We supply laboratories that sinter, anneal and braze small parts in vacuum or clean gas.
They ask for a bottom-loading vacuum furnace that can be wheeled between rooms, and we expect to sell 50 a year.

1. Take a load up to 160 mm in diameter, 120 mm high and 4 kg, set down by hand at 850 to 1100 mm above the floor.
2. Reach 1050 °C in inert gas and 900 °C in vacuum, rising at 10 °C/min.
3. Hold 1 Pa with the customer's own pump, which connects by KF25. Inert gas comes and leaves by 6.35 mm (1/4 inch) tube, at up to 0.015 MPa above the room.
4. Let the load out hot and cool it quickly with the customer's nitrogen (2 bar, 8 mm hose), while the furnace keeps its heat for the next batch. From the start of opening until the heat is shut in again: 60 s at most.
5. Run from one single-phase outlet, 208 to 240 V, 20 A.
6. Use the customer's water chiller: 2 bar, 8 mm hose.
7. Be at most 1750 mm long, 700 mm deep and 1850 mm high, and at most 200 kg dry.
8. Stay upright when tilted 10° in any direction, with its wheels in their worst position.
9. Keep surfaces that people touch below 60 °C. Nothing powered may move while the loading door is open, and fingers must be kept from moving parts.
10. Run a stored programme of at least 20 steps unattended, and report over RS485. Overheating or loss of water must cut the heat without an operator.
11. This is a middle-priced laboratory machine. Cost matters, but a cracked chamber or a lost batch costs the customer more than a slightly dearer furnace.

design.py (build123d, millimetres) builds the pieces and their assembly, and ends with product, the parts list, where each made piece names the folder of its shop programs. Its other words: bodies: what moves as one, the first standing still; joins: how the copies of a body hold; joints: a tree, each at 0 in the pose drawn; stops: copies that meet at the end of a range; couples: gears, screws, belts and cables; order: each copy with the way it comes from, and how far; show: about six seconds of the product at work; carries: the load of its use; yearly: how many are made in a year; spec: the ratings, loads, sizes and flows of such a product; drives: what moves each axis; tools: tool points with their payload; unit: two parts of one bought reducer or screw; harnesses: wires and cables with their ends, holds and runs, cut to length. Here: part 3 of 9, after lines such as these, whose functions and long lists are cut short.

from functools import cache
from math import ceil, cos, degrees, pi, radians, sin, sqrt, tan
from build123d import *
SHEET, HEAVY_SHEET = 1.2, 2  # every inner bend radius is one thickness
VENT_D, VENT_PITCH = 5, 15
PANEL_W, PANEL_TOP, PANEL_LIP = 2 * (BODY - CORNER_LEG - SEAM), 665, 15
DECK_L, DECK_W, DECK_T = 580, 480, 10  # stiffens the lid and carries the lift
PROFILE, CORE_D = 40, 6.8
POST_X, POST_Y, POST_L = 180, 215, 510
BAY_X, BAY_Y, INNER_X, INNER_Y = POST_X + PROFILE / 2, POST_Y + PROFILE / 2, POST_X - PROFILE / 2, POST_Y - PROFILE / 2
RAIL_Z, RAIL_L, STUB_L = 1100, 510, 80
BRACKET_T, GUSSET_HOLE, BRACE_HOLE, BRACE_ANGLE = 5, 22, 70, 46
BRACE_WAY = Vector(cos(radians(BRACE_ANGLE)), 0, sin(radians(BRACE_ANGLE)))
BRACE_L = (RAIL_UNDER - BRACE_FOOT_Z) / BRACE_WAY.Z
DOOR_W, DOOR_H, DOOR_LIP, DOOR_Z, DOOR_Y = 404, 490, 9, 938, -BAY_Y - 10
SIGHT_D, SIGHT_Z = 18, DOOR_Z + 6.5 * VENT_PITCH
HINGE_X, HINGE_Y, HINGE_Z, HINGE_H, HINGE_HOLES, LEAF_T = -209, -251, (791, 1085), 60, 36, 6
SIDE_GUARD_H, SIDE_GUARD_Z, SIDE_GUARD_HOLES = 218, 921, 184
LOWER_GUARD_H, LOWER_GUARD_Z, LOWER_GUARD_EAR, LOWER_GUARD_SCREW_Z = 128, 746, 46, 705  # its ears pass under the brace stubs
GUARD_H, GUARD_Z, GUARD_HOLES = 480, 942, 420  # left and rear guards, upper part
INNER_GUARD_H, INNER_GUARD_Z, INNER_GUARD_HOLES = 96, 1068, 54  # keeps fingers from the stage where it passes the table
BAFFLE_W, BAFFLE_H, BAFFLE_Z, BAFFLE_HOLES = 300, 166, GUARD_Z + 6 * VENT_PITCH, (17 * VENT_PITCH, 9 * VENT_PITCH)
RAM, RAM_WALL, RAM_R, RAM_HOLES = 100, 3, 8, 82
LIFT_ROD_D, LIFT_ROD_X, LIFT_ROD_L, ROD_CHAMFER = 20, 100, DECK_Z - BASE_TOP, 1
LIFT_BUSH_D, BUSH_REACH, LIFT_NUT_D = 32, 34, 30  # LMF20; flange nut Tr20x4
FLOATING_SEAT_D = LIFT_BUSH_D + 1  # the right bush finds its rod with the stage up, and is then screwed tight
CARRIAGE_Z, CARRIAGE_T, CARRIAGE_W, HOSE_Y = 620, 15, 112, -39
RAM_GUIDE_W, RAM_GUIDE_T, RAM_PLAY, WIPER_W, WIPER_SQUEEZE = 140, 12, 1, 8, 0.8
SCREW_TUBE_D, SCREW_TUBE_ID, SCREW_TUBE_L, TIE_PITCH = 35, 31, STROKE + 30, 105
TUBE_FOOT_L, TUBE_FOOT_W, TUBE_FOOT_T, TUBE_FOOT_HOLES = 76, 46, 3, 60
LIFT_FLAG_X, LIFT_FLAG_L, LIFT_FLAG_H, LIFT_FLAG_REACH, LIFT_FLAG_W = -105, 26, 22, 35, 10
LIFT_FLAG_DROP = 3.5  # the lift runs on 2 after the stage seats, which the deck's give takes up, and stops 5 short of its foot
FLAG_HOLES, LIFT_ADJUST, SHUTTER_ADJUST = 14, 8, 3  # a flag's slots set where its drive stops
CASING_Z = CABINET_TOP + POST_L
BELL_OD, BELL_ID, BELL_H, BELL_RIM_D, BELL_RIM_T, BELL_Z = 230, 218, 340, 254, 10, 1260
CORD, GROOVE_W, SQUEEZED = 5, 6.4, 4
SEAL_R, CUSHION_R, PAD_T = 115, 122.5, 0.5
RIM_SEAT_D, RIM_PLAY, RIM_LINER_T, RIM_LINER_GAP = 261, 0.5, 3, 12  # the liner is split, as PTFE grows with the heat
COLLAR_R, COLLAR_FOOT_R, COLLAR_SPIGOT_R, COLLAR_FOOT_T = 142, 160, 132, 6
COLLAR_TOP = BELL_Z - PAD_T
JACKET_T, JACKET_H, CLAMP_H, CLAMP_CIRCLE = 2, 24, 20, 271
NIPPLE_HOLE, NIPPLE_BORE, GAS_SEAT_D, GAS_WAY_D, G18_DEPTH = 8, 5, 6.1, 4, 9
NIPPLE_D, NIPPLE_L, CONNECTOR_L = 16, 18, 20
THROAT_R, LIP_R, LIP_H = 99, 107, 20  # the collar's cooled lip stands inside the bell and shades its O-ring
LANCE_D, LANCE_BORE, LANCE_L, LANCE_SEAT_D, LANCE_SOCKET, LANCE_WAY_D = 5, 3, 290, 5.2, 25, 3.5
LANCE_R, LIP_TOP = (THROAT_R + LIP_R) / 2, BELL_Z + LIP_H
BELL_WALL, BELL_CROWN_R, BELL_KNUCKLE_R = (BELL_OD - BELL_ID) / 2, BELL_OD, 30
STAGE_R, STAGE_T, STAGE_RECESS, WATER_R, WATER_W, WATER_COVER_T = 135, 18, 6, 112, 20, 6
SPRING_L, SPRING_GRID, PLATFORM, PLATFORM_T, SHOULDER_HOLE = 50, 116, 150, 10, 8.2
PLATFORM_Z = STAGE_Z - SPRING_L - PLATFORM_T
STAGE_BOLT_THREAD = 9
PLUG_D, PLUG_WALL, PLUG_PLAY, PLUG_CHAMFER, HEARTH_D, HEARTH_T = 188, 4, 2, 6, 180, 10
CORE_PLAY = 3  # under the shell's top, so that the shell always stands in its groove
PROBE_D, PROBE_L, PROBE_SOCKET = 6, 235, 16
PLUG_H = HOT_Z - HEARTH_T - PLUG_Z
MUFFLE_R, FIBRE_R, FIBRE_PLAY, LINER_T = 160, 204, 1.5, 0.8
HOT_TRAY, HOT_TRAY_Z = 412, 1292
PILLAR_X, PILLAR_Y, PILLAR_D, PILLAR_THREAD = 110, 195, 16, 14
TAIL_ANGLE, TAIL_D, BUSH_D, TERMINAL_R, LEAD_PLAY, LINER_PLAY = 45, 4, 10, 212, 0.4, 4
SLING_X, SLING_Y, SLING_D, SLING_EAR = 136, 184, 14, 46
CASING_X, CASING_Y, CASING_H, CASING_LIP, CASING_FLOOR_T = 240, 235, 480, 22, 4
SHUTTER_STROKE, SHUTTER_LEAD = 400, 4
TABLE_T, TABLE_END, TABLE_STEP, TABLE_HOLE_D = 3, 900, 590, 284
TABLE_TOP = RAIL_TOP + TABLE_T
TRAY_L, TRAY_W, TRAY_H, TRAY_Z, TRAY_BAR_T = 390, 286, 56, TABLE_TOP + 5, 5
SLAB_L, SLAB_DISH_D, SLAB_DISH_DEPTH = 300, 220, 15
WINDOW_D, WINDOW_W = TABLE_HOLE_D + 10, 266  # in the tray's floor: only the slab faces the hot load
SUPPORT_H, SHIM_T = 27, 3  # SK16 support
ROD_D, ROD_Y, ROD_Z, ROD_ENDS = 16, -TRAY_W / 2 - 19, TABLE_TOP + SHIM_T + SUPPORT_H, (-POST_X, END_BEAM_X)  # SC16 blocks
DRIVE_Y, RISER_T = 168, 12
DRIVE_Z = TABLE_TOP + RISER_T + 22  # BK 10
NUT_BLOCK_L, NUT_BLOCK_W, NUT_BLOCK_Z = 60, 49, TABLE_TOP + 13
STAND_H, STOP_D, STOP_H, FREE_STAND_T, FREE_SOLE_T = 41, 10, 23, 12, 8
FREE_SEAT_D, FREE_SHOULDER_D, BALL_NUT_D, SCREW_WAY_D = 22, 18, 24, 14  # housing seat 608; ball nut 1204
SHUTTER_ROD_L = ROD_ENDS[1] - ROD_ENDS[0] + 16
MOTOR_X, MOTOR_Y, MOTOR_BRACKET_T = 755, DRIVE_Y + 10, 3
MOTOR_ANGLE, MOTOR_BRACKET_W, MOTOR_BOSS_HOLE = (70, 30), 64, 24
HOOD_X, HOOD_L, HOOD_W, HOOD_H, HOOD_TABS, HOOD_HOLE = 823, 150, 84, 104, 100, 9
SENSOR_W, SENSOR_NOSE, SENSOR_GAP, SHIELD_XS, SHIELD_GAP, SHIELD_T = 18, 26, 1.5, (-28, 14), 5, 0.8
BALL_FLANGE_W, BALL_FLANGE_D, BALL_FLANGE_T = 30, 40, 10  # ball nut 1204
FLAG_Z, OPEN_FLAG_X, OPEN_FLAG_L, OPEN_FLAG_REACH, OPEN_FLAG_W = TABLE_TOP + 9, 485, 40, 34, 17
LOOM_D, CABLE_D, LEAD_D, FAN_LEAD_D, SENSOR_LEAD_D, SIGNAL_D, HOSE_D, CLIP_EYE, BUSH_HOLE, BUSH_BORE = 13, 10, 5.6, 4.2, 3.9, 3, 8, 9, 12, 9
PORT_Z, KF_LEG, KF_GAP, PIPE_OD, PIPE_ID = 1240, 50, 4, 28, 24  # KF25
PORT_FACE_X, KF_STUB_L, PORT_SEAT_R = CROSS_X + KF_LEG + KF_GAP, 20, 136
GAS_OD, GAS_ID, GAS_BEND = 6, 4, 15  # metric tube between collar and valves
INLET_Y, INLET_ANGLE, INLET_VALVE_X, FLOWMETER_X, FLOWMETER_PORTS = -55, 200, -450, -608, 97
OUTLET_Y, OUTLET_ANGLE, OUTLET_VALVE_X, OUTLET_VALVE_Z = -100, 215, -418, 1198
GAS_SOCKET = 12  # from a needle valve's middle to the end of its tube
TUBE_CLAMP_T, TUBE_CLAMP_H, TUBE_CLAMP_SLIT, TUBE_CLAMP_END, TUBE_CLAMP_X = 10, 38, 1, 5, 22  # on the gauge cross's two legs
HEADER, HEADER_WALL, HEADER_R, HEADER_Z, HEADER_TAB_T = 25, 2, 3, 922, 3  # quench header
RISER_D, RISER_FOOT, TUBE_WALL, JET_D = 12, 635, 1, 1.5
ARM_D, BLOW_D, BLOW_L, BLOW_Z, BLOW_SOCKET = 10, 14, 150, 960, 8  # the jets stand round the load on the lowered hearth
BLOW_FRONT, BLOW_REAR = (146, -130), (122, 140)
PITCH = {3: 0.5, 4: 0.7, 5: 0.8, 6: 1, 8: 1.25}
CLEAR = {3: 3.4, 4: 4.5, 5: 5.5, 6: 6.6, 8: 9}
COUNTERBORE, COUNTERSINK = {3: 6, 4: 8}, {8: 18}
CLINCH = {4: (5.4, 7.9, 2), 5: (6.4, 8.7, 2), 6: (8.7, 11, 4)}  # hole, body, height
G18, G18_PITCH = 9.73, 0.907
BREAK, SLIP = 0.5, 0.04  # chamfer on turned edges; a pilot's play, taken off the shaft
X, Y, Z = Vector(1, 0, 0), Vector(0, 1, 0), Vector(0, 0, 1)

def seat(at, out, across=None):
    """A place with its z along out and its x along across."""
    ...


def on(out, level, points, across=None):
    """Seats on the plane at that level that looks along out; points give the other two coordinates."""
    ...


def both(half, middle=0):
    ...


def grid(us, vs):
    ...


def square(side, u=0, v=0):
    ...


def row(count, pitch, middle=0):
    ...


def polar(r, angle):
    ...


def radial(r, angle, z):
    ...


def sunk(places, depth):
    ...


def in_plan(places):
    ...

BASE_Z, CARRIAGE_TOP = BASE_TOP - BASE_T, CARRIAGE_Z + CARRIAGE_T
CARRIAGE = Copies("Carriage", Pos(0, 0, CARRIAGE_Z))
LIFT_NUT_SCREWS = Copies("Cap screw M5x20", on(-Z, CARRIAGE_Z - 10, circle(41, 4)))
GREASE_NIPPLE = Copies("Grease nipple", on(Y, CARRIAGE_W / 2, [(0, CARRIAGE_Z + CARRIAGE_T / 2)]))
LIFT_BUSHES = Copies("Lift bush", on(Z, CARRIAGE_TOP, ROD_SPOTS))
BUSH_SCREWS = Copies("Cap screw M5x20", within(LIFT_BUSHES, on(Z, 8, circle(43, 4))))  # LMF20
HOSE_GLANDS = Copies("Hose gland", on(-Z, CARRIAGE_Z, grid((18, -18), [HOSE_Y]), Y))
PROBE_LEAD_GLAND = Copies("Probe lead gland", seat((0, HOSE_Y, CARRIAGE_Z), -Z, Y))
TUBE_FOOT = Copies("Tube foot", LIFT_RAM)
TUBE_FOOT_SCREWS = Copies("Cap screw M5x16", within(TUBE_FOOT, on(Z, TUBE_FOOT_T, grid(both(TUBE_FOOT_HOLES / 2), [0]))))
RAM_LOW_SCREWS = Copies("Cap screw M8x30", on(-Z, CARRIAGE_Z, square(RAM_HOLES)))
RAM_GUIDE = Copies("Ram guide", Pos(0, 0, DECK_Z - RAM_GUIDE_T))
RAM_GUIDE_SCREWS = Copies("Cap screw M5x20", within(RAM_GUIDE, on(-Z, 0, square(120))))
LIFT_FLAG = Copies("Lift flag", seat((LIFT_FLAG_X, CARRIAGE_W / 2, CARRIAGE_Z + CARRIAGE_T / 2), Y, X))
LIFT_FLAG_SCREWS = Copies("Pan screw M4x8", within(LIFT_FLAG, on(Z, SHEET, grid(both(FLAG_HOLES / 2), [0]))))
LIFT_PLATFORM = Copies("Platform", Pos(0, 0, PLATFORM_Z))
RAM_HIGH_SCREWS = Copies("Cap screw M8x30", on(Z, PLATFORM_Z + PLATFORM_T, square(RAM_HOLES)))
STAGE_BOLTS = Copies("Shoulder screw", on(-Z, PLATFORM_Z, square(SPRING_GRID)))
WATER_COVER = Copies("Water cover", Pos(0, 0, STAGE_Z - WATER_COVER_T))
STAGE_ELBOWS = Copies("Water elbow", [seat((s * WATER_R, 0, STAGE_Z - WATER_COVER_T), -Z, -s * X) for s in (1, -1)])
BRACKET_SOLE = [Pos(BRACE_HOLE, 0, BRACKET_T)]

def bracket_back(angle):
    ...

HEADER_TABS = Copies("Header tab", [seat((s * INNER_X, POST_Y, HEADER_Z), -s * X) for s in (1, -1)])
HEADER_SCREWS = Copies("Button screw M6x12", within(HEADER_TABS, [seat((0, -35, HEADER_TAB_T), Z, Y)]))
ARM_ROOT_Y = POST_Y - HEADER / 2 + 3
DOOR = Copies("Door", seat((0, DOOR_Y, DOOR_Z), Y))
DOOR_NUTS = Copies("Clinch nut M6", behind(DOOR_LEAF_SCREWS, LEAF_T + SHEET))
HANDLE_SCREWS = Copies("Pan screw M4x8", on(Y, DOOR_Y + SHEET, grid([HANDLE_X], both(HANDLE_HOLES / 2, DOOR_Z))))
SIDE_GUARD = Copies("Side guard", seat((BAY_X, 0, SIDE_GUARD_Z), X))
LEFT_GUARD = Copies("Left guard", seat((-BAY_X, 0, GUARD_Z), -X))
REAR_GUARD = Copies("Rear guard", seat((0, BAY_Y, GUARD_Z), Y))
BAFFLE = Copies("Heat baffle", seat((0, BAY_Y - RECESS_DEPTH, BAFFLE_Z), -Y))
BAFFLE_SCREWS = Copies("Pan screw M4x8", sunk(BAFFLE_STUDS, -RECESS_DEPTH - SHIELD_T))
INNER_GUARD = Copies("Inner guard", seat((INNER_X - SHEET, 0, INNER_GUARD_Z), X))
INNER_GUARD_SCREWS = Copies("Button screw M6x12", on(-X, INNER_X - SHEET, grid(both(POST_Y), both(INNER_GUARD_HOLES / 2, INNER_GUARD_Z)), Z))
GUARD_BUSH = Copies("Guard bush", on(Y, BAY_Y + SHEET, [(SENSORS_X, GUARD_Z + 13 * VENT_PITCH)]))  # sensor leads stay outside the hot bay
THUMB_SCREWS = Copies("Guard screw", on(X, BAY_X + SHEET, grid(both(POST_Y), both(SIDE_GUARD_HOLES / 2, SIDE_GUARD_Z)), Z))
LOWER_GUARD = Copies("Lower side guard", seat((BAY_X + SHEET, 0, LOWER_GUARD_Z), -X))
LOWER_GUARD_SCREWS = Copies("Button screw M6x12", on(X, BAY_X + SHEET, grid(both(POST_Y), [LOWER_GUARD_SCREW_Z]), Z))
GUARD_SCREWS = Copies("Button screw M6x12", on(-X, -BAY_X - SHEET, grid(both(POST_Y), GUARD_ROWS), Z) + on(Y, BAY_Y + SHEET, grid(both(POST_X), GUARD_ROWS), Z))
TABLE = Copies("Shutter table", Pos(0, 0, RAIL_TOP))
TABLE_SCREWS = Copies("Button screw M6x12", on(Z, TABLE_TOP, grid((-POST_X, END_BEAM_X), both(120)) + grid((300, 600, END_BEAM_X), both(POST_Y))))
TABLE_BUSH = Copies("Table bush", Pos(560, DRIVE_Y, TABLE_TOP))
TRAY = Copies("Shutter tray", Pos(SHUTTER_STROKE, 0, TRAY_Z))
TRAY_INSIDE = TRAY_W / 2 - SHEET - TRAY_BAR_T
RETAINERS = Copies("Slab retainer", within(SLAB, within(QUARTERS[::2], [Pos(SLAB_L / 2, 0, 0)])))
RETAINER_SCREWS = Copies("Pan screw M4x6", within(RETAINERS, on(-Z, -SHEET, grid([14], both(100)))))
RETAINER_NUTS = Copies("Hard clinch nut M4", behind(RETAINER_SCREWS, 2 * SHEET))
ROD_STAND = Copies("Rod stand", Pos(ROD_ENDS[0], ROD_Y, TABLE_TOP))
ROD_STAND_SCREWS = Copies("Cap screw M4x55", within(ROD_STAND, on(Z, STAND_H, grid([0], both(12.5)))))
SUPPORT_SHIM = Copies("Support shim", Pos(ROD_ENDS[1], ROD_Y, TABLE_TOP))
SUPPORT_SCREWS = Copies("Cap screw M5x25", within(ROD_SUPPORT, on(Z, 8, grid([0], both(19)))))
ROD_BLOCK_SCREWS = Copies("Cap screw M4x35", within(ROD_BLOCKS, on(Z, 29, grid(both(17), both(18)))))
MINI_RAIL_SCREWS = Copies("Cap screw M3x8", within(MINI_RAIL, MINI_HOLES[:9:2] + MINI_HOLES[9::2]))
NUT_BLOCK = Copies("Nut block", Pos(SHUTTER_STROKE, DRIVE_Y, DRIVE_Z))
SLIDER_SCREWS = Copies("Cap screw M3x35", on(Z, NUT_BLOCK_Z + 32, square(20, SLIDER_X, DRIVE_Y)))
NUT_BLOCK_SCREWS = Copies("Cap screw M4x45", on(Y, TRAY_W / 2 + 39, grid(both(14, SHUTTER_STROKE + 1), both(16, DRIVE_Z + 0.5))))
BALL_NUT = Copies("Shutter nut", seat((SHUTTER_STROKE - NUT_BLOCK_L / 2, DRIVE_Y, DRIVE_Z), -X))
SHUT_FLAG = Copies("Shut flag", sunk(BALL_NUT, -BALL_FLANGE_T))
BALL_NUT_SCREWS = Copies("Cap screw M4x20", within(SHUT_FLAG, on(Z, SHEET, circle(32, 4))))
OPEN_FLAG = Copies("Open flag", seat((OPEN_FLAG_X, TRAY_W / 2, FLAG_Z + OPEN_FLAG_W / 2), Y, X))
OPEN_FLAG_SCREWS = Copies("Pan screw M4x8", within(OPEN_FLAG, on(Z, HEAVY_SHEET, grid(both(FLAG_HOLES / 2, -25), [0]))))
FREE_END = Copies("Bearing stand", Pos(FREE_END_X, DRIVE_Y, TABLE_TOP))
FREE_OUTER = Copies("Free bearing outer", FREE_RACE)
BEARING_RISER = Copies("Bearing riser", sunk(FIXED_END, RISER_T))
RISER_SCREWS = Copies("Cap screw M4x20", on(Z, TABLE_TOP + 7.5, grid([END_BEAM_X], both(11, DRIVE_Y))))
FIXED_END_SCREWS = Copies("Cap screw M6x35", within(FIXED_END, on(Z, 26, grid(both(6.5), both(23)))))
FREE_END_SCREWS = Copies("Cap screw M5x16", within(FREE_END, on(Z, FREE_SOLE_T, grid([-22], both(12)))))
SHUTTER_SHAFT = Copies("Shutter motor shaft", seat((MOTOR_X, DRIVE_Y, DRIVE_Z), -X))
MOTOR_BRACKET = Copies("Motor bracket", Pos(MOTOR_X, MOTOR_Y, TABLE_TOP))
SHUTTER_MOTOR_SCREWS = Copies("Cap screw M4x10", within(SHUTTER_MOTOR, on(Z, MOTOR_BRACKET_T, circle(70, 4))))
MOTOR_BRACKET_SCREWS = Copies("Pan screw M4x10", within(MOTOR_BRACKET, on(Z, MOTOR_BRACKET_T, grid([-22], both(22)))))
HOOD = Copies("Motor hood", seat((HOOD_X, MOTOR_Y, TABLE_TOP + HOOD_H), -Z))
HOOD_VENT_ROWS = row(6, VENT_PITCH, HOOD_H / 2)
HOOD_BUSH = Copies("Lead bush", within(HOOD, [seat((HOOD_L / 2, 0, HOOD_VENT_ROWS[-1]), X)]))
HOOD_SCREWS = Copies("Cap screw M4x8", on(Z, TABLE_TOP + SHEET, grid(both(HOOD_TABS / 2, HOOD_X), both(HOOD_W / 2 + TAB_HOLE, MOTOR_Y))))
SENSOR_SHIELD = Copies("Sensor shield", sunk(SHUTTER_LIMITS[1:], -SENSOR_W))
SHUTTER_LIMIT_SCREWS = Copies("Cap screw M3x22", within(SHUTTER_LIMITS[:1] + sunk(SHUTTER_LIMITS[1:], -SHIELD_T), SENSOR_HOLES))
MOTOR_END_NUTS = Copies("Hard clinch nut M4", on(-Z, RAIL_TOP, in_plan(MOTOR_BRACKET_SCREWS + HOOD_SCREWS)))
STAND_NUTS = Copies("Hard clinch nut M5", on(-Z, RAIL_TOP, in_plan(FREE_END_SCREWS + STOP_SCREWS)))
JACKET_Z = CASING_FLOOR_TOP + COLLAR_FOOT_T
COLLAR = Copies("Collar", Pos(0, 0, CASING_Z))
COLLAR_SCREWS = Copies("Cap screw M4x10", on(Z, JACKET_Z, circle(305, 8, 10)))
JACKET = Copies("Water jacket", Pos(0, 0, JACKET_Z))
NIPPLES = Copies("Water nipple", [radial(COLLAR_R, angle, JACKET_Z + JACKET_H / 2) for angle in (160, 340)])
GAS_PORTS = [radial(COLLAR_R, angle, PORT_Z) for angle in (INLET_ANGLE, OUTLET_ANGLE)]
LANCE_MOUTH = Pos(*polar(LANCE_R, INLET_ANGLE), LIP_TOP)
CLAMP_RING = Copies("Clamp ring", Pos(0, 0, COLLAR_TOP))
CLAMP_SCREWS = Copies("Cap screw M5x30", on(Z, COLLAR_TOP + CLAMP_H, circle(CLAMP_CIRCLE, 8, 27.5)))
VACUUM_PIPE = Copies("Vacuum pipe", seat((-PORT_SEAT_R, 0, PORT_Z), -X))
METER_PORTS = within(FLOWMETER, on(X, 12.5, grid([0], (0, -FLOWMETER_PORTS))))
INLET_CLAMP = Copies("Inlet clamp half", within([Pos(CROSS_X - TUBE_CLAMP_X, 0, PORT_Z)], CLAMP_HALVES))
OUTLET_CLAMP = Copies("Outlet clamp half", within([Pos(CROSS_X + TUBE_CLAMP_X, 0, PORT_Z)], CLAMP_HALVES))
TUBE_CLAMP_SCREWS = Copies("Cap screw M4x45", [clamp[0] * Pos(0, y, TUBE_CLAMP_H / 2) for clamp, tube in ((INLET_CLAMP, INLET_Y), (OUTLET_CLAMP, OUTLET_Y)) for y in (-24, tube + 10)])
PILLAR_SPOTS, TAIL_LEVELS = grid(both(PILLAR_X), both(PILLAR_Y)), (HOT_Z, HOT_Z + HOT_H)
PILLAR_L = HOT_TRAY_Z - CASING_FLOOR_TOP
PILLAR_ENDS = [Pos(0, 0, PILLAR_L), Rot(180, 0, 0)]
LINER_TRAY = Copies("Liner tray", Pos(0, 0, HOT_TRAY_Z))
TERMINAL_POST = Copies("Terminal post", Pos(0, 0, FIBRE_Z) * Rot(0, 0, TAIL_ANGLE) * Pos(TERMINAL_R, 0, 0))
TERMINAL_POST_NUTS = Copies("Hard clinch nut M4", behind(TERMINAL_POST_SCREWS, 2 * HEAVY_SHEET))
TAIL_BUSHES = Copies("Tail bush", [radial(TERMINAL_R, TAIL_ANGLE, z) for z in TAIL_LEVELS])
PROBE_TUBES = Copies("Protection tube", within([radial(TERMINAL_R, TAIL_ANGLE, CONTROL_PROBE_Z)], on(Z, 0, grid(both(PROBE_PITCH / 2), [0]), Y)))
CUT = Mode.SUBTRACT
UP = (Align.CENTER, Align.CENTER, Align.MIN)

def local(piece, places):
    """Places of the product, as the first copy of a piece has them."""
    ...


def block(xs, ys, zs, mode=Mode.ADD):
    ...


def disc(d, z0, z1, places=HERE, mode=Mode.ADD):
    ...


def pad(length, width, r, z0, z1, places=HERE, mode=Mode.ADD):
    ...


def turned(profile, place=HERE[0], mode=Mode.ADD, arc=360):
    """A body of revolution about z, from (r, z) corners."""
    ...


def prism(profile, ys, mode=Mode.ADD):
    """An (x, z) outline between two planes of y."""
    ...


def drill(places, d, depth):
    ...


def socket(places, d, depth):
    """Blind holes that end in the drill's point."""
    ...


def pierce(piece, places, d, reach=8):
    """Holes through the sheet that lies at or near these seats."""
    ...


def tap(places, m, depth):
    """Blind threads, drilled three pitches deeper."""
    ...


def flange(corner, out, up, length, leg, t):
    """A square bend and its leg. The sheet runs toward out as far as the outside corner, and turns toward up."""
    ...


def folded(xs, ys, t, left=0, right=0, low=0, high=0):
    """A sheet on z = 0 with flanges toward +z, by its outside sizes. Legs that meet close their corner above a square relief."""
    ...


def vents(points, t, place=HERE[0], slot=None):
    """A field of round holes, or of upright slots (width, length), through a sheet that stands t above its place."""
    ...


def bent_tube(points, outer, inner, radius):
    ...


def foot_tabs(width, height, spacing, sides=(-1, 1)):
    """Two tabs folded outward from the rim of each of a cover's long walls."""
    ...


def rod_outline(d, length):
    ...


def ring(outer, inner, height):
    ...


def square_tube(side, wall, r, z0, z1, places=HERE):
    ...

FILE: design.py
def make_carriage():
    with BuildPart() as p:
        pad(2 * LIFT_ROD_X + 70, CARRIAGE_W, 10, 0, CARRIAGE_T)
        disc(LIFT_NUT_D, 0, CARRIAGE_T, mode=CUT)
        drill(local(CARRIAGE, LIFT_BUSHES[:1]), LIFT_BUSH_D, CARRIAGE_T)  # bush seat LM20
        drill(local(CARRIAGE, LIFT_BUSHES[1:]), FLOATING_SEAT_D, CARRIAGE_T)
        drill(local(CARRIAGE, LIFT_NUT_SCREWS + BUSH_SCREWS + TUBE_FOOT_SCREWS), 5, 30)
        drill(local(CARRIAGE, RAM_LOW_SCREWS), CLEAR[8], CARRIAGE_T)
        drill(local(CARRIAGE, HOSE_GLANDS), 16, CARRIAGE_T)
        drill(local(CARRIAGE, PROBE_LEAD_GLAND), 8, CARRIAGE_T)
        drill(local(CARRIAGE, GREASE_NIPPLE), 6 - PITCH[6], CARRIAGE_W / 2)  # grease way to the nut
        drill(local(CARRIAGE, GREASE_NIPPLE), 6, 8)
        tap(local(CARRIAGE, sunk(LIFT_FLAG_SCREWS, SHEET)), 4, 9)
    return p.part


def flag_slots(flag, screws, t, angle, travel):
    with BuildSketch() as slots:
        with Locations(*in_plan(local(flag, screws))):
            SlotCenterToCenter(travel, CLEAR[4], rotation=angle)
    extrude(slots.sketch, t, mode=CUT)


def make_lift_flag():
    """Its steel tongue trips the two limit sensors."""
    with BuildPart() as p:
        pad(LIFT_FLAG_L, LIFT_FLAG_H, 2, 0, SHEET)
        pad(LIFT_FLAG_REACH, LIFT_FLAG_W, 2, 0, SHEET, [Pos(LIFT_FLAG_REACH / 2, LIFT_FLAG_DROP)])
        flag_slots(LIFT_FLAG, LIFT_FLAG_SCREWS, SHEET, 90, LIFT_ADJUST)
    return p.part


def ram_section():
    """A square tube with a screw port in each corner."""
    with BuildSketch() as s:
        RectangleRounded(RAM, RAM, RAM_R)
        Rectangle(RAM - 2 * RAM_WALL, RAM - 2 * RAM_WALL - 2 * RAM_R, mode=CUT)
        Rectangle(RAM - 2 * RAM_WALL - 2 * RAM_R, RAM - 2 * RAM_WALL, mode=CUT)
        with Locations(*square(RAM_HOLES)):
            RectangleRounded(15, 15, 5)
            Circle(CORE_D / 2, mode=CUT)
    return s.sketch


def make_ram():
    length = PLATFORM_Z - CARRIAGE_TOP
    with BuildPart() as p:
        extrude(ram_section(), length)
        drill(on(Z, length, square(RAM_HOLES)) + on(-Z, 0, square(RAM_HOLES)), 8, 23)
    return p.part


def make_ram_guide():
    with BuildPart() as p:
        pad(RAM_GUIDE_W, RAM_GUIDE_W, 8, 0, RAM_GUIDE_T)
        pad(RAM + RAM_PLAY, RAM + RAM_PLAY, RAM_R + RAM_PLAY / 2, 0, RAM_GUIDE_T, mode=CUT)
        drill(local(RAM_GUIDE, RAM_GUIDE_SCREWS), CLEAR[5], RAM_GUIDE_T)
    return p.part


def make_ram_wiper():
    """Lies in the deck between guide and cabinet top, and keeps fibre dust out of the guide."""
    with BuildPart() as p:
        with BuildSketch():
            for more, mode in ((WIPER_W, Mode.ADD), (-WIPER_SQUEEZE, CUT)):
                RectangleRounded(RAM + 2 * more, RAM + 2 * more, RAM_R + more, mode=mode)
        extrude(amount=DECK_T)
    return p.part


def make_screw_tube():
    """Stands round the nut inside the ram, and keeps the hoses and the probe lead off the turning screw."""
    return ring(SCREW_TUBE_D, SCREW_TUBE_ID, SCREW_TUBE_L)


def make_tube_foot():
    with BuildPart() as p:
        pad(TUBE_FOOT_L, TUBE_FOOT_W, 10, 0, TUBE_FOOT_T)
        Hole(SCREW_TUBE_D / 2 + 0.2)
        drill(local(TUBE_FOOT, TUBE_FOOT_SCREWS), CLEAR[5], TUBE_FOOT_T)
    return p.part


# ---------------------------------------------------------------- stage


def make_platform():
    with BuildPart() as p:
        pad(PLATFORM, PLATFORM, 10, 0, PLATFORM_T)
        disc(80, 0, PLATFORM_T, mode=CUT)
        drill(local(LIFT_PLATFORM, RAM_HIGH_SCREWS), CLEAR[8], PLATFORM_T)
        drill(local(LIFT_PLATFORM, STAGE_BOLTS), SHOULDER_HOLE, PLATFORM_T)
    return p.part


def band(rs, zs):
    """The (r, z) corners of a square groove or recess."""
    return [(rs[0], zs[0]), (rs[1], zs[0]), (rs[1], zs[1]), (rs[0], zs[1])]


def seal_groove(z0, z1, mean_r=SEAL_R):
    """The O-ring lies against the inner wall, where the vacuum draws it."""
    inner = mean_r - CORD / 2
    return band((inner, inner + GROOVE_W), (z0, z1))


def grooved(outside, inside, grooves):
    turned(outside + inside[::-1])
    for groove in grooves:
        turned(groove, mode=CUT)


def stage_profiles():
    outside = [(STAGE_R - 1, 0), (STAGE_R, 1), (STAGE_R, STAGE_T - 2), (COLLAR_SPIGOT_R - 1, STAGE_T)]
    recess = band(((PLUG_D - PLUG_PLAY) / 2 - PLUG_WALL, (PLUG_D + PLUG_PLAY) / 2), (STAGE_T - STAGE_RECESS, STAGE_T))
    water_channel = band(both(WATER_W / 2, WATER_R), (0, 8))
    return outside, [(0, 0), (0, STAGE_T)], [recess, seal_groove(STAGE_T - SQUEEZED, STAGE_T), water_channel]


def make_stage_flange():
    with BuildPart() as p:
        grooved(*stage_profiles())
        disc(G18, 0, G18_DEPTH, mode=CUT)  # G1/8 port
        disc(round(G18 - G18_PITCH, 1), 0, STAGE_T, mode=CUT)
        tap(on(-Z, 0, square(SPRING_GRID)), 6, STAGE_BOLT_THREAD + 1.5 * PITCH[6])
    return p.part


def make_water_cover():
    with BuildPart() as p:
        add(ring(2 * WATER_R + WATER_W + 10, 2 * WATER_R - WATER_W - 10, WATER_COVER_T))
        pierce(WATER_COVER, STAGE_ELBOWS, G18)  # G1/8 ports
    return p.part


def make_thermal_block_shell():
    with BuildPart() as p:
        disc(PLUG_D, 0, PLUG_H)
        fillet(p.edges().sort_by(Axis.Z)[-1], 3 * PLUG_WALL)
        offset(amount=-PLUG_WALL, openings=p.faces().sort_by(Axis.Z)[0])
        disc(PROBE_D + 3, 0, PLUG_H, mode=CUT)
    return p.part


def make_thermal_block_core():
    with BuildPart() as p:
        disc(PLUG_D - 2 * PLUG_WALL - 2 * FIBRE_PLAY, 0, PLUG_H - STAGE_RECESS - PLUG_WALL - CORE_PLAY)
        chamfer(p.edges().sort_by(Axis.Z)[-1], PLUG_CHAMFER)
        disc(PROBE_D + 3, 0, PLUG_H, mode=CUT)
    return p.part


def make_hearth_plate():
    return ring(HEARTH_D, PROBE_D + 1, HEARTH_T)


# ---------------------------------------------------------------- frame


@cache
def profile_section():
    """40 x 40 with four slots I8."""
    half_slot = [(21, 4.1), (15.5, 4.1), (15.5, 10), (12, 10), (7.75, 5.75)]
    with BuildSketch() as s:
        RectangleRounded(PROFILE, PROFILE, 4)
        with PolarLocations(0, 4):
            Polygon(*half_slot, *((x, -y) for x, y in reversed(half_slot)), align=None, mode=CUT)
        Circle(CORE_D / 2, mode=CUT)
        with Locations(*square(30)):
            Circle(3, mode=CUT)
    return s.sketch


def profile(length, tapped_ends=()):
    with BuildPart() as p:
        extrude(profile_section(), length)
        if tapped_ends:
            drill(tapped_ends, 8, 22)
    return p.part


def make_post():
    return profile(POST_L, [Pos(0, 0, POST_L), Rot(180, 0, 0)])


def make_outrigger_rail():
    return profile(RAIL_L)


def make_brace_stub():
    return profile(STUB_L, [Pos(0, 0, STUB_L)])


def make_cross_beam():
    return profile(2 * INNER_Y)


def make_brace():
    with BuildPart() as p:
        extrude(Pos(0, 0, -PROFILE) * profile_section(), BRACE_L + 2 * PROFILE)
        split(bisect_by=Plane((0, 0, 0), z_dir=(0, -BRACE_WAY.Z, BRACE_WAY.X)), keep=Keep.TOP)  # upright foot, against the lid's skirt
        split(bisect_by=Plane((0, 0, BRACE_L), z_dir=(0, BRACE_WAY.X, BRACE_WAY.Z)), keep=Keep.BOTTOM)  # level head, under the rail
    return p.part


def brace_bracket(angle):
    """Two soles at an angle, with a strut between them."""
    start, end, strut, width = 33, 84, 50, 30
    with BuildPart() as p:
        with BuildSketch(Plane.XZ) as section:
            with Locations((start, 0)):
                Rectangle(end - start, BRACKET_T, align=Align.MIN)
            with Locations(Rot(0, 0, angle) * Pos(start, -BRACKET_T)):
                Rectangle(end - start, BRACKET_T, align=Align.MIN)
            Polygon((strut - 6, 0), (strut + 6, 0), polar(strut + 6, angle), polar(strut - 6, angle), align=None)
            fillet([v for v in section.vertices() if abs(Vector(v).length - strut) < 10], 5.2)  # round inside corners
        extrude(amount=width / 2, both=True)
        drill(BRACKET_SOLE + bracket_back(angle), CLEAR[8], BRACKET_T)
    return p.part


def make_upper_brace_bracket():
    return brace_bracket(BRACE_ANGLE)


def make_lower_brace_bracket():
    return brace_bracket(90 - BRACE_ANGLE)


# ---------------------------------------------------------------- quench


def make_quench_header():
    half = INNER_X - HEADER_TAB_T
    with BuildPart() as p:
        square_tube(HEADER, HEADER_WALL, HEADER_R, -half, half, [seat((0, 0, 0), X)])
        drill(on(-Y, -HEADER / 2, grid(both(BLOW_FRONT[0]) + both(BLOW_REAR[0]), [0])), ARM_D + 0.1, 3)
        drill(on(-Z, -HEADER / 2, [(0, 0)]), RISER_D + 0.1, 3)
    return p.part


def make_header_tab():
    with BuildPart() as p:
        pad(HEADER + 7, 62, 3, 0, HEADER_TAB_T, [Pos(0, -15)])
        pierce(HEADER_TABS, HEADER_SCREWS, CLEAR[6])
    return p.part


def make_quench_riser():
    return ring(RISER_D, RISER_D - 2 * TUBE_WALL, HEADER_Z - HEADER / 2 + 3 - RISER_FOOT)


def arm_tube(y):
    """Corners, outside, bore and bend radius of the arm to a blow tube at y."""
    return [(0, 0, 0), (0, y - ARM_ROOT_Y, 0), (0, y - ARM_ROOT_Y, BLOW_Z + BLOW_SOCKET - HEADER_Z)], ARM_D, ARM_D - 2 * TUBE_WALL, 2.5 * ARM_D


def quench_arm(y):
    with BuildPart() as p:
        bent_tube(*arm_tube(y))
    return p.part


def make_long_quench_arm():
    return quench_arm(BLOW_FRONT[1])


def make_short_quench_arm():
    return quench_arm(BLOW_REAR[1])


def make_blow_tube():
    with BuildPart() as p:
        add(ring(BLOW_D, ARM_D, BLOW_L))
        drill(on(X, BLOW_D / 2, grid([0], row(8, 15, BLOW_L / 2))), JET_D, 3)
    return p.part


def make_blow_tube_plug():
    with BuildPart() as p:
        turned([(0, -3), (BLOW_D / 2 - 1, -3), (BLOW_D / 2, -2), (BLOW_D / 2, 0), (ARM_D / 2 - 0.05, 0), (ARM_D / 2 - 0.05, 4 - BREAK), (ARM_D / 2 - 0.05 - BREAK, 4), (0, 4)])
    return p.part


# ---------------------------------------------------------------- guards


def make_door():
    sight = SIGHT_Z - DOOR_Z
    field = grid(row(21, VENT_PITCH), row(27, VENT_PITCH))
    with BuildPart() as p:
        folded(both(DOOR_W / 2), both(DOOR_H / 2), SHEET, DOOR_LIP, DOOR_LIP)
        disc(SIGHT_D, 0, SHEET, [Pos(0, sight)], CUT)
        disc(8, 0, SHEET, on(Z, 0, grid(both(186), both(226))), CUT)
        pierce(DOOR, DOOR_NUTS, CLINCH[6][0])
        pierce(DOOR, HANDLE_SCREWS, CLEAR[4])
        vents([(u, v) for u, v in field if abs(u) > 35 or abs(v - sight) > 25] + grid(both(19), [sight]), SHEET)
    return p.part


def make_side_guard():
    with BuildPart() as p:
        pad(2 * BAY_Y, SIDE_GUARD_H, 2, 0, SHEET)
        pierce(SIDE_GUARD, THUMB_SCREWS, CLEAR[6])
        vents(grid(row(25, VENT_PITCH), row(12, VENT_PITCH)), SHEET)
    return p.part


def make_lower_side_guard():
    """Closes the bay between the brace stubs; the lip along its top stiffens it."""
    foot = -LOWER_GUARD_H / 2
    with BuildPart() as p:
        folded(both(INNER_Y - 2), both(LOWER_GUARD_H / 2), SHEET, high=PANEL_LIP)
        block(both(BAY_Y), (foot, foot + LOWER_GUARD_EAR), (0, SHEET))
        pierce(LOWER_GUARD, LOWER_GUARD_SCREWS, CLEAR[6])
        vents(grid(row(25, VENT_PITCH), row(7, VENT_PITCH)), SHEET)
    return p.part


def make_inner_guard():
    """Its foot turns out between the posts, as far as the side guard."""
    foot, neck_top = -INNER_GUARD_H / 2, 6 - INNER_GUARD_H / 2
    with BuildPart() as p:
        block(both(BAY_Y - 5), (neck_top, INNER_GUARD_H / 2), (0, SHEET))
        block(both(INNER_Y - 2), (foot + 2 * SHEET, neck_top), (0, SHEET))
        flange((0, foot, 0), -Y, Z, 2 * (INNER_Y - 2), PROFILE - 2, SHEET)
        pierce(INNER_GUARD, INNER_GUARD_SCREWS, CLEAR[6])
        vents(grid(row(25, VENT_PITCH), row(5, VENT_PITCH)), SHEET)
    return p.part


def make_heat_baffle():
    """Shades the rear guard, and the hoses and leads on it, from the lowered load."""
    with BuildPart() as p:
        pad(BAFFLE_W, BAFFLE_H, 5, 0, SHIELD_T)
        pierce(BAFFLE, BAFFLE_SCREWS, CLEAR[4])
    return p.part


def make_left_guard():
    with BuildPart() as p:
        pad(2 * BAY_Y, GUARD_H, 2, 0, SHEET)
        pad(70, HINGE_H + 4, 2, -2, 2, local(LEFT_GUARD, on(-X, -BAY_X, grid([-BAY_Y], HINGE_Z))), CUT)
        pierce(LEFT_GUARD, GUARD_SCREWS[:4], CLEAR[6])
        vents(grid(row(25, VENT_PITCH), row(27, VENT_PITCH)), SHEET)
    return p.part


def make_rear_guard():
    with BuildPart() as p:
        pad(2 * BAY_X, GUARD_H, 2, 0, SHEET)
        pierce(REAR_GUARD, GUARD_SCREWS[4:], CLEAR[6])
        pierce(REAR_GUARD, GUARD_BUSH, BUSH_HOLE)
        vents(grid(row(21, VENT_PITCH), row(27, VENT_PITCH)), SHEET)
    return p.part


# ---------------------------------------------------------------- shutter


def make_shutter_table():
    waist, shoulder = INNER_Y - 1, BAY_X + PROFILE + 8
    edge = [(-BAY_X + 1, waist), (-INNER_X + 5, waist), (-INNER_X + 5, waist + 10), (INNER_X - 5, waist + 10), (INNER_X - 5, waist), (shoulder, waist),
            (shoulder, BAY_Y - 10), (TABLE_STEP, BAY_Y - 10), (TABLE_STEP, BAY_Y), (TABLE_END, BAY_Y)]
    with BuildPart() as p:
        with BuildSketch() as outline:
            Polygon(*((x, -y) for x, y in edge), *reversed(edge), align=None)
            fillet(outline.vertices(), 3)
            Circle(TABLE_HOLE_D / 2, mode=CUT)  # the stage passes here
        extrude(amount=TABLE_T)
        for screws, d in ((TABLE_SCREWS, CLEAR[6]), (SUPPORT_SCREWS, CLEAR[5]), (ROD_STAND_SCREWS + RISER_SCREWS, CLEAR[4]), (MINI_RAIL_SCREWS + SHUTTER_LIMIT_SCREWS, 3)):
            drill(local(TABLE, screws), d, 50)
        pierce(TABLE, MOTOR_END_NUTS, CLINCH[4][0])
        pierce(TABLE, STAND_NUTS, CLINCH[5][0])
        pierce(TABLE, TABLE_BUSH, BUSH_HOLE)
    return p.part

def make_shutter_tray():
    hole_y, upper, lower = 99, 39, 16
    slots = [(y, z) for y, z in grid(row(25, 11), (lower, upper)) if z == lower or abs(abs(y) - hole_y) > 15]
    with BuildPart() as p:
        folded(both(TRAY_L / 2), both(TRAY_W / 2), SHEET, TRAY_H, TRAY_H, TRAY_H, TRAY_H)
        with BuildSketch() as window:
            Circle(WINDOW_D / 2)
            Rectangle(TRAY_L, WINDOW_W, mode=Mode.INTERSECT)
        extrude(window.sketch, SHEET, mode=CUT)
        for s in (-1, 1):
            vents(slots, SHEET, seat((s * (TRAY_L / 2 - SHEET), 0, 0), s * X), (4, 17))
            drill(on(s * X, s * TRAY_L / 2, grid(both(hole_y), [upper])), 20, SHEET)
        drill(local(TRAY, ROD_BLOCK_SCREWS + NUT_BLOCK_SCREWS + OPEN_FLAG_SCREWS + RETAINER_SCREWS), CLEAR[4], 50)
    return p.part


def make_tray_bar():
    """Drilled for both sides: the rod blocks in front, the nut block and the flag behind."""
    spots = [(s.position.X - SHUTTER_STROKE, s.position.Z - TRAY_Z) for s in ROD_BLOCK_SCREWS + NUT_BLOCK_SCREWS + OPEN_FLAG_SCREWS]
    with BuildPart() as p:
        block(both(TRAY_L / 2 - 5), (0, TRAY_BAR_T), (2 * SHEET, TRAY_H))
        drill(on(-Y, 0, spots), 4, TRAY_BAR_T)
    return p.part


def make_shutter_slab():
    height = TRAY_H - SHEET
    with BuildPart() as p:
        Box(SLAB_L, 2 * TRAY_INSIDE - 1, height, align=UP)
        disc(SLAB_DISH_D, height - SLAB_DISH_DEPTH, height, mode=CUT)
    return p.part


def make_slab_retainer():
    height, length = TRAY_H - SHEET, 2 * TRAY_INSIDE - 1
    with BuildPart() as p:
        block((0, SHEET), both(length / 2), (2 * SHEET, height - 2 * SHEET))
        flange((0, 0, 0), -Z, X, length, 24, SHEET)
        flange((0, 0, height), Z, X, length, (TRAY_L - SLAB_L) / 2 - 2, SHEET)
        pierce(RETAINERS, RETAINER_NUTS, CLINCH[4][0])
    return p.part


def make_shutter_rod():
    with BuildPart() as p:
        turned([(0, 0), *rod_outline(ROD_D - 0.01, SHUTTER_ROD_L), (0, SHUTTER_ROD_L)])  # rod LM16, h6
    return p.part


def make_rod_stand():
    """The rod's inner end floats here, free to grow with the heat."""
    with BuildPart() as p:
        Box(16, 34, STAND_H, align=UP)
        drill([seat((8, 0, ROD_Z - TABLE_TOP), X)], ROD_D, 16)
        drill(local(ROD_STAND, ROD_STAND_SCREWS), CLEAR[4], STAND_H)
    return p.part


def make_support_shim():
    with BuildPart() as p:
        pad(16, 50, 1, 0, SHIM_T)
        drill(local(SUPPORT_SHIM, SUPPORT_SCREWS), CLEAR[5], 16)
    return p.part


def make_bearing_stand():
    bearing = local(FREE_END, FREE_OUTER)
    with BuildPart() as p:
        prism([(0, 0), (0, 50), (-FREE_STAND_T, 50), (-FREE_STAND_T, FREE_SOLE_T), (-30, FREE_SOLE_T), (-30, 0)], both(20))
        disc(FREE_SEAT_D, 0, 7.5, bearing, CUT)  # housing seat 608, H7: the bearing floats
        disc(FREE_SHOULDER_D, 0, FREE_STAND_T, bearing, CUT)
        drill(local(FREE_END, FREE_END_SCREWS), CLEAR[5], FREE_SOLE_T)
    return p.part


def make_shutter_stop():
    with BuildPart() as p:
        disc(STOP_D, 0, STOP_H)
        chamfer(p.edges().filter_by(GeomType.CIRCLE), BREAK)
        Hole(CLEAR[5] / 2)
    return p.part


def make_sensor_shield():
    """Shades the inner limit sensor and its lead while the hot load passes."""
    t, side = SHIELD_T, SENSOR_W / 2 + SHIELD_GAP + SHIELD_T
    with BuildPart() as p:
        block(SHIELD_XS, (2 * t - side, side), (0, t))
        flange((sum(SHIELD_XS) / 2, -side, t), -Y, -Z, SHIELD_XS[1] - SHIELD_XS[0], SENSOR_W, t)
        pierce(SENSOR_SHIELD, SHUTTER_LIMIT_SCREWS[2:], CLEAR[3])
    return p.part


def make_shut_flag():
    """Reaches down from the ball nut to the inner limit sensor."""
    drop, rise = DRIVE_Z - FLAG_Z, BALL_FLANGE_D / 2
    with BuildPart() as p:
        pad(BALL_FLANGE_W, drop + rise, 3, 0, SHEET, [Pos(0, (rise - drop) / 2)])
        Hole(SCREW_WAY_D / 2)
        pierce(SHUT_FLAG, BALL_NUT_SCREWS, CLEAR[4])
    return p.part


def make_open_flag():
    """Trips the outer limit sensor, which stands well clear of the steel rail."""
    with BuildPart() as p:
        folded((-OPEN_FLAG_L, 0), both(OPEN_FLAG_W / 2), HEAVY_SHEET, right=OPEN_FLAG_REACH)
        flag_slots(OPEN_FLAG, OPEN_FLAG_SCREWS, HEAVY_SHEET, 0, SHUTTER_ADJUST)
    return p.part


def make_nut_block():
    front = TRAY_W / 2 - DRIVE_Y
    with BuildPart() as p:
        block(both(NUT_BLOCK_L / 2), (front, front + NUT_BLOCK_W), (NUT_BLOCK_Z - DRIVE_Z, TRAY_Z + TRAY_H + 1 - DRIVE_Z))
        drill(local(NUT_BLOCK, BALL_NUT), BALL_NUT_D, 31)
        drill(local(NUT_BLOCK, BALL_NUT), SCREW_WAY_D, NUT_BLOCK_L)
        tap(local(NUT_BLOCK, sunk(BALL_NUT_SCREWS, SHEET + BALL_FLANGE_T)), 4, 10)
        for screws, m in ((NUT_BLOCK_SCREWS, 4), (SLIDER_SCREWS, 3)):
            drill(local(NUT_BLOCK, screws), CLEAR[m], 40)
            disc(COUNTERBORE[m], 0, 20, local(NUT_BLOCK, screws), CUT)
    return p.part


def make_bearing_riser():
    with BuildPart() as p:
        Box(25, 60, RISER_T, align=UP)
        drill(local(BEARING_RISER, FIXED_END_SCREWS), 6, 40)  # BK 10 base
        drill(local(BEARING_RISER, RISER_SCREWS), CLEAR[4], RISER_T)
        disc(COUNTERBORE[4], 0, RISER_T, local(BEARING_RISER, RISER_SCREWS), CUT)
    return p.part


def make_motor_bracket():
    t, (high, wide) = MOTOR_BRACKET_T, MOTOR_ANGLE
    with BuildPart() as p:
        prism([(0, 0), (0, high), (-t, high), (-t, t), (-wide, t), (-wide, 0)], both(MOTOR_BRACKET_W / 2))
        drill(local(MOTOR_BRACKET, SHUTTER_MOTOR_SCREWS + MOTOR_BRACKET_SCREWS), CLEAR[4], t)
        pierce(MOTOR_BRACKET, SHUTTER_SHAFT, MOTOR_BOSS_HOLE)
    return p.part


def hood_wall(side):
    foot_tabs(HOOD_W, HOOD_H, HOOD_TABS, [side])
    vents(grid(row(9, VENT_PITCH), HOOD_VENT_ROWS), SHEET, seat((0, side * (HOOD_W / 2 - SHEET), 0), side * Y))
    pierce(HOOD, HOOD_SCREWS, CLEAR[4])


def make_motor_hood():
    t = SHEET
    with BuildPart() as p:
        folded(both(HOOD_L / 2), (t - HOOD_W / 2, HOOD_W / 2), t, right=HOOD_H, high=HOOD_H)
        hood_wall(1)
        vents(grid(row(5, VENT_PITCH), HOOD_VENT_ROWS), t, seat((HOOD_L / 2 - t, 0, 0), X))
        pierce(HOOD, HOOD_BUSH, HOOD_HOLE)
    return p.part


def make_hood_rear_wall():
    """Welded on, as the hood is deeper than it is wide."""
    with BuildPart() as p:
        block(both(HOOD_L / 2), (-HOOD_W / 2, SHEET - HOOD_W / 2), (0, HOOD_H))
        fillet(p.edges().filter_by(Axis.Y).group_by(Axis.Z)[0].sort_by(Axis.X)[-1], 2 * SHEET)
        hood_wall(-1)
    return p.part


# ---------------------------------------------------------------- chamber


def collar_profiles():
    top, foot, lip = COLLAR_TOP - CASING_Z, JACKET_Z - CASING_Z, LIP_TOP - CASING_Z
    outside = [(COLLAR_SPIGOT_R, 0), (COLLAR_SPIGOT_R, CASING_FLOOR_T), (COLLAR_FOOT_R, CASING_FLOOR_T), (COLLAR_FOOT_R, foot), (COLLAR_R, foot), (COLLAR_R, top),
               (LIP_R, top), (LIP_R, lip - BREAK), (LIP_R - BREAK, lip)]
    water_channel = band((SEAL_R, COLLAR_R + JACKET_T), (foot + 3, foot + JACKET_H - 4))
    return outside, [(THROAT_R + 3, 0), (THROAT_R, 6), (THROAT_R, lip)], [water_channel, seal_groove(top + PAD_T - SQUEEZED, top)]


def make_collar():
    with BuildPart() as p:
        grooved(*collar_profiles())
        socket(local(COLLAR, [radial(COLLAR_R, 180, PORT_Z)]), PIPE_OD, COLLAR_R - PORT_SEAT_R)
        drill(local(COLLAR, VACUUM_PIPE), PIPE_ID, COLLAR_R - THROAT_R)
        socket(local(COLLAR, GAS_PORTS), GAS_SEAT_D, GAS_SOCKET)
        socket(local(COLLAR, GAS_PORTS[:1]), GAS_WAY_D, COLLAR_R - LANCE_R)  # the inlet is blind, and opens only into the lance
        socket(local(COLLAR, [LANCE_MOUTH]), LANCE_SEAT_D, LANCE_SOCKET)
        socket(local(COLLAR, [LANCE_MOUTH]), LANCE_WAY_D, LIP_TOP - PORT_Z)
        drill(local(COLLAR, GAS_PORTS[1:]), GAS_WAY_D, COLLAR_R - THROAT_R + 2)
        tap(local(COLLAR, sunk(CLAMP_SCREWS, CLAMP_H)), 5, 12)
        drill(local(COLLAR, COLLAR_SCREWS), CLEAR[4], COLLAR_FOOT_T)
    return p.part


def make_water_jacket():
    with BuildPart() as p:
        add(ring(2 * (COLLAR_R + JACKET_T), 2 * COLLAR_R, JACKET_H))
        pierce(JACKET, NIPPLES, NIPPLE_HOLE)
    return p.part


def make_water_nipple():
    """A weld nipple for a push-in connector."""
    with BuildPart() as p:
        disc(NIPPLE_D, JACKET_T, NIPPLE_L)
        chamfer(p.edges().sort_by(Axis.Z)[-1], BREAK)
        disc(NIPPLE_HOLE - 0.1, 0, JACKET_T)
        Hole(NIPPLE_BORE / 2)
        socket([Pos(0, 0, NIPPLE_L)], round(G18 - G18_PITCH, 1), G18_DEPTH + 3 * G18_PITCH)
        drill([Pos(0, 0, NIPPLE_L)], G18, G18_DEPTH)  # G1/8 port
    return p.part


def make_gas_lance():
    """Takes the gas to the top of the bell, from where it sweeps down over the load to the outlet."""
    return ring(LANCE_D, LANCE_BORE, LANCE_L)


def make_bell_pad():
    return ring(RIM_SEAT_D - RIM_PLAY, 2 * SEAL_R + GROOVE_W + 2, PAD_T)


def make_rim_liner():
    """Centres the bell, and keeps the clamp ring off the quartz."""
    with BuildPart() as p:
        add(ring(RIM_SEAT_D - RIM_PLAY, BELL_RIM_D + RIM_PLAY, RIM_LINER_T))
        block((0, RIM_SEAT_D), both(RIM_LINER_GAP / 2), (0, RIM_LINER_T), CUT)
    return p.part


def make_quartz_bell():
    wall, crown, knuckle = BELL_WALL, BELL_CROWN_R, BELL_KNUCKLE_R
    with BuildPart() as p:
        disc(BELL_RIM_D, 0, BELL_RIM_T)
        for less, mode in ((0, Mode.ADD), (wall, CUT)):
            with BuildSketch(Plane.XZ) as section:
                with Locations((0, BELL_H - crown)):
                    Circle(crown - less)
                Rectangle(BELL_OD / 2 - less, BELL_H, align=Align.MIN, mode=Mode.INTERSECT)
                fillet(section.vertices().group_by(Axis.X)[-1].sort_by(Axis.Y)[-1], knuckle - less)
            revolve(axis=Axis.Z, mode=mode)
    return p.part


def clamp_profiles():
    """The cushion presses the bell's rim away from its hot wall, and the ring leads their heat to the collar's water."""
    rim, bore, skirt = PAD_T + BELL_RIM_T, BELL_OD / 2 + 1.5, RIM_SEAT_D / 2
    inside = [(skirt, 0), (skirt, rim + RIM_PLAY), (bore, rim + RIM_PLAY), (bore, CLAMP_H - 3), (bore + 3, CLAMP_H)]
    return [(COLLAR_R, 0), (COLLAR_R, CLAMP_H)], inside, [seal_groove(rim + RIM_PLAY, rim + SQUEEZED, CUSHION_R)]


def make_clamp_ring():
    with BuildPart() as p:
        grooved(*clamp_profiles())
        drill(local(CLAMP_RING, CLAMP_SCREWS), CLEAR[5], CLAMP_H)
    return p.part


def make_vacuum_pipe():
    return ring(PIPE_OD, PIPE_ID, -PORT_FACE_X - KF_STUB_L - PORT_SEAT_R)


def gas_line(angle, y, *rest):
    """Corners, outside, bore and bend radius of a tube that leaves the collar radially and turns toward -x at y."""
    return [(*polar(COLLAR_R - GAS_SOCKET, angle), 0), (y / tan(radians(angle)), y, 0), *rest], GAS_OD, GAS_ID, GAS_BEND


INLET_LINE = gas_line(INLET_ANGLE, INLET_Y, (INLET_VALVE_X + GAS_SOCKET, INLET_Y, 0))
OUTLET_LINE = gas_line(OUTLET_ANGLE, OUTLET_Y, (OUTLET_VALVE_X, OUTLET_Y, 0), (OUTLET_VALVE_X, OUTLET_Y, OUTLET_VALVE_Z + GAS_SOCKET - PORT_Z))


def make_gas_inlet_tube():
    with BuildPart() as p:
        bent_tube(*INLET_LINE)
    return p.part


def make_gas_outlet_tube():
    with BuildPart() as p:
        bent_tube(*OUTLET_LINE)
    return p.part


def make_flowmeter_tube():
    return ring(GAS_OD, GAS_ID, INLET_VALVE_X - METER_PORTS[0].position.X - 2 * GAS_SOCKET)


def tube_clamp_half(clamp, tube_y, passing=()):
    """Two of these stay a gas tube from the stiff vacuum line, close to its valve."""
    with BuildPart() as p:
        block(both(TUBE_CLAMP_T / 2), (tube_y - GAS_OD / 2 - TUBE_CLAMP_END, PIPE_OD / 2 + TUBE_CLAMP_END), (TUBE_CLAMP_SLIT / 2, TUBE_CLAMP_H / 2))
        for y, d in ((0, PIPE_OD), (tube_y, GAS_OD), *((y, GAS_OD + 3) for y in passing)):
            drill(on(X, TUBE_CLAMP_T / 2, [(y, 0)]), d, TUBE_CLAMP_T)
        drill(local(clamp, TUBE_CLAMP_SCREWS), CLEAR[4], TUBE_CLAMP_H)
    return p.part


def make_inlet_clamp_half():
    return tube_clamp_half(INLET_CLAMP, INLET_Y)


def make_outlet_clamp_half():
    return tube_clamp_half(OUTLET_CLAMP, OUTLET_Y, [INLET_Y])


# ---------------------------------------------------------------- hot zone


def make_liner_tray():
    """A disc with four ears for the tie rods."""
    with BuildPart() as p:
        with BuildSketch():
            Circle(HOT_TRAY / 2)
            with Locations(*grid(both(PILLAR_X), [0])):
                RectangleRounded(44, HOT_TRAY, 10)
            with Locations(*PILLAR_SPOTS):
                Circle(CLEAR[6] / 2, mode=CUT)
        extrude(amount=HEAVY_SHEET)
        pad(100, 50, 4, -HEAVY_SHEET, 0, local(LINER_TRAY, TERMINAL_POST))
        disc(BELL_OD + 16, 0, HEAVY_SHEET, mode=CUT)
        pierce(LINER_TRAY, TERMINAL_POST_NUTS, CLINCH[4][0])
    return p.part


def make_liner_top():
    """Four sling eyes lift the hot zone off the bell, which the floor ring's soft bore keeps from the combs."""
    eyes = grid(both(SLING_X), both(SLING_Y))
    with BuildPart() as p:
        pad(2 * SLING_X + SLING_EAR, SLING_EAR, 10, 0, SHEET, on(Z, 0, grid([0], both(SLING_Y))))
        disc(HOT_TRAY, 0, SHEET)
        drill(on(Z, SHEET, PILLAR_SPOTS), CLEAR[6], SHEET)
        drill(on(Z, SHEET, eyes), SLING_D, SHEET)
    return p.part


def make_pillar():
    with BuildPart() as p:
        disc(PILLAR_D, 0, PILLAR_L)
        chamfer(p.edges().filter_by(GeomType.CIRCLE), BREAK)
        tap(PILLAR_ENDS, 6, PILLAR_THREAD)
    return p.part


def lead_holes(piece, play=0):
    """The ways of the two tail bushes and the two protection tubes."""
    drill(local(piece, TAIL_BUSHES + PROBE_TUBES), BUSH_D + play, TERMINAL_R / 2)
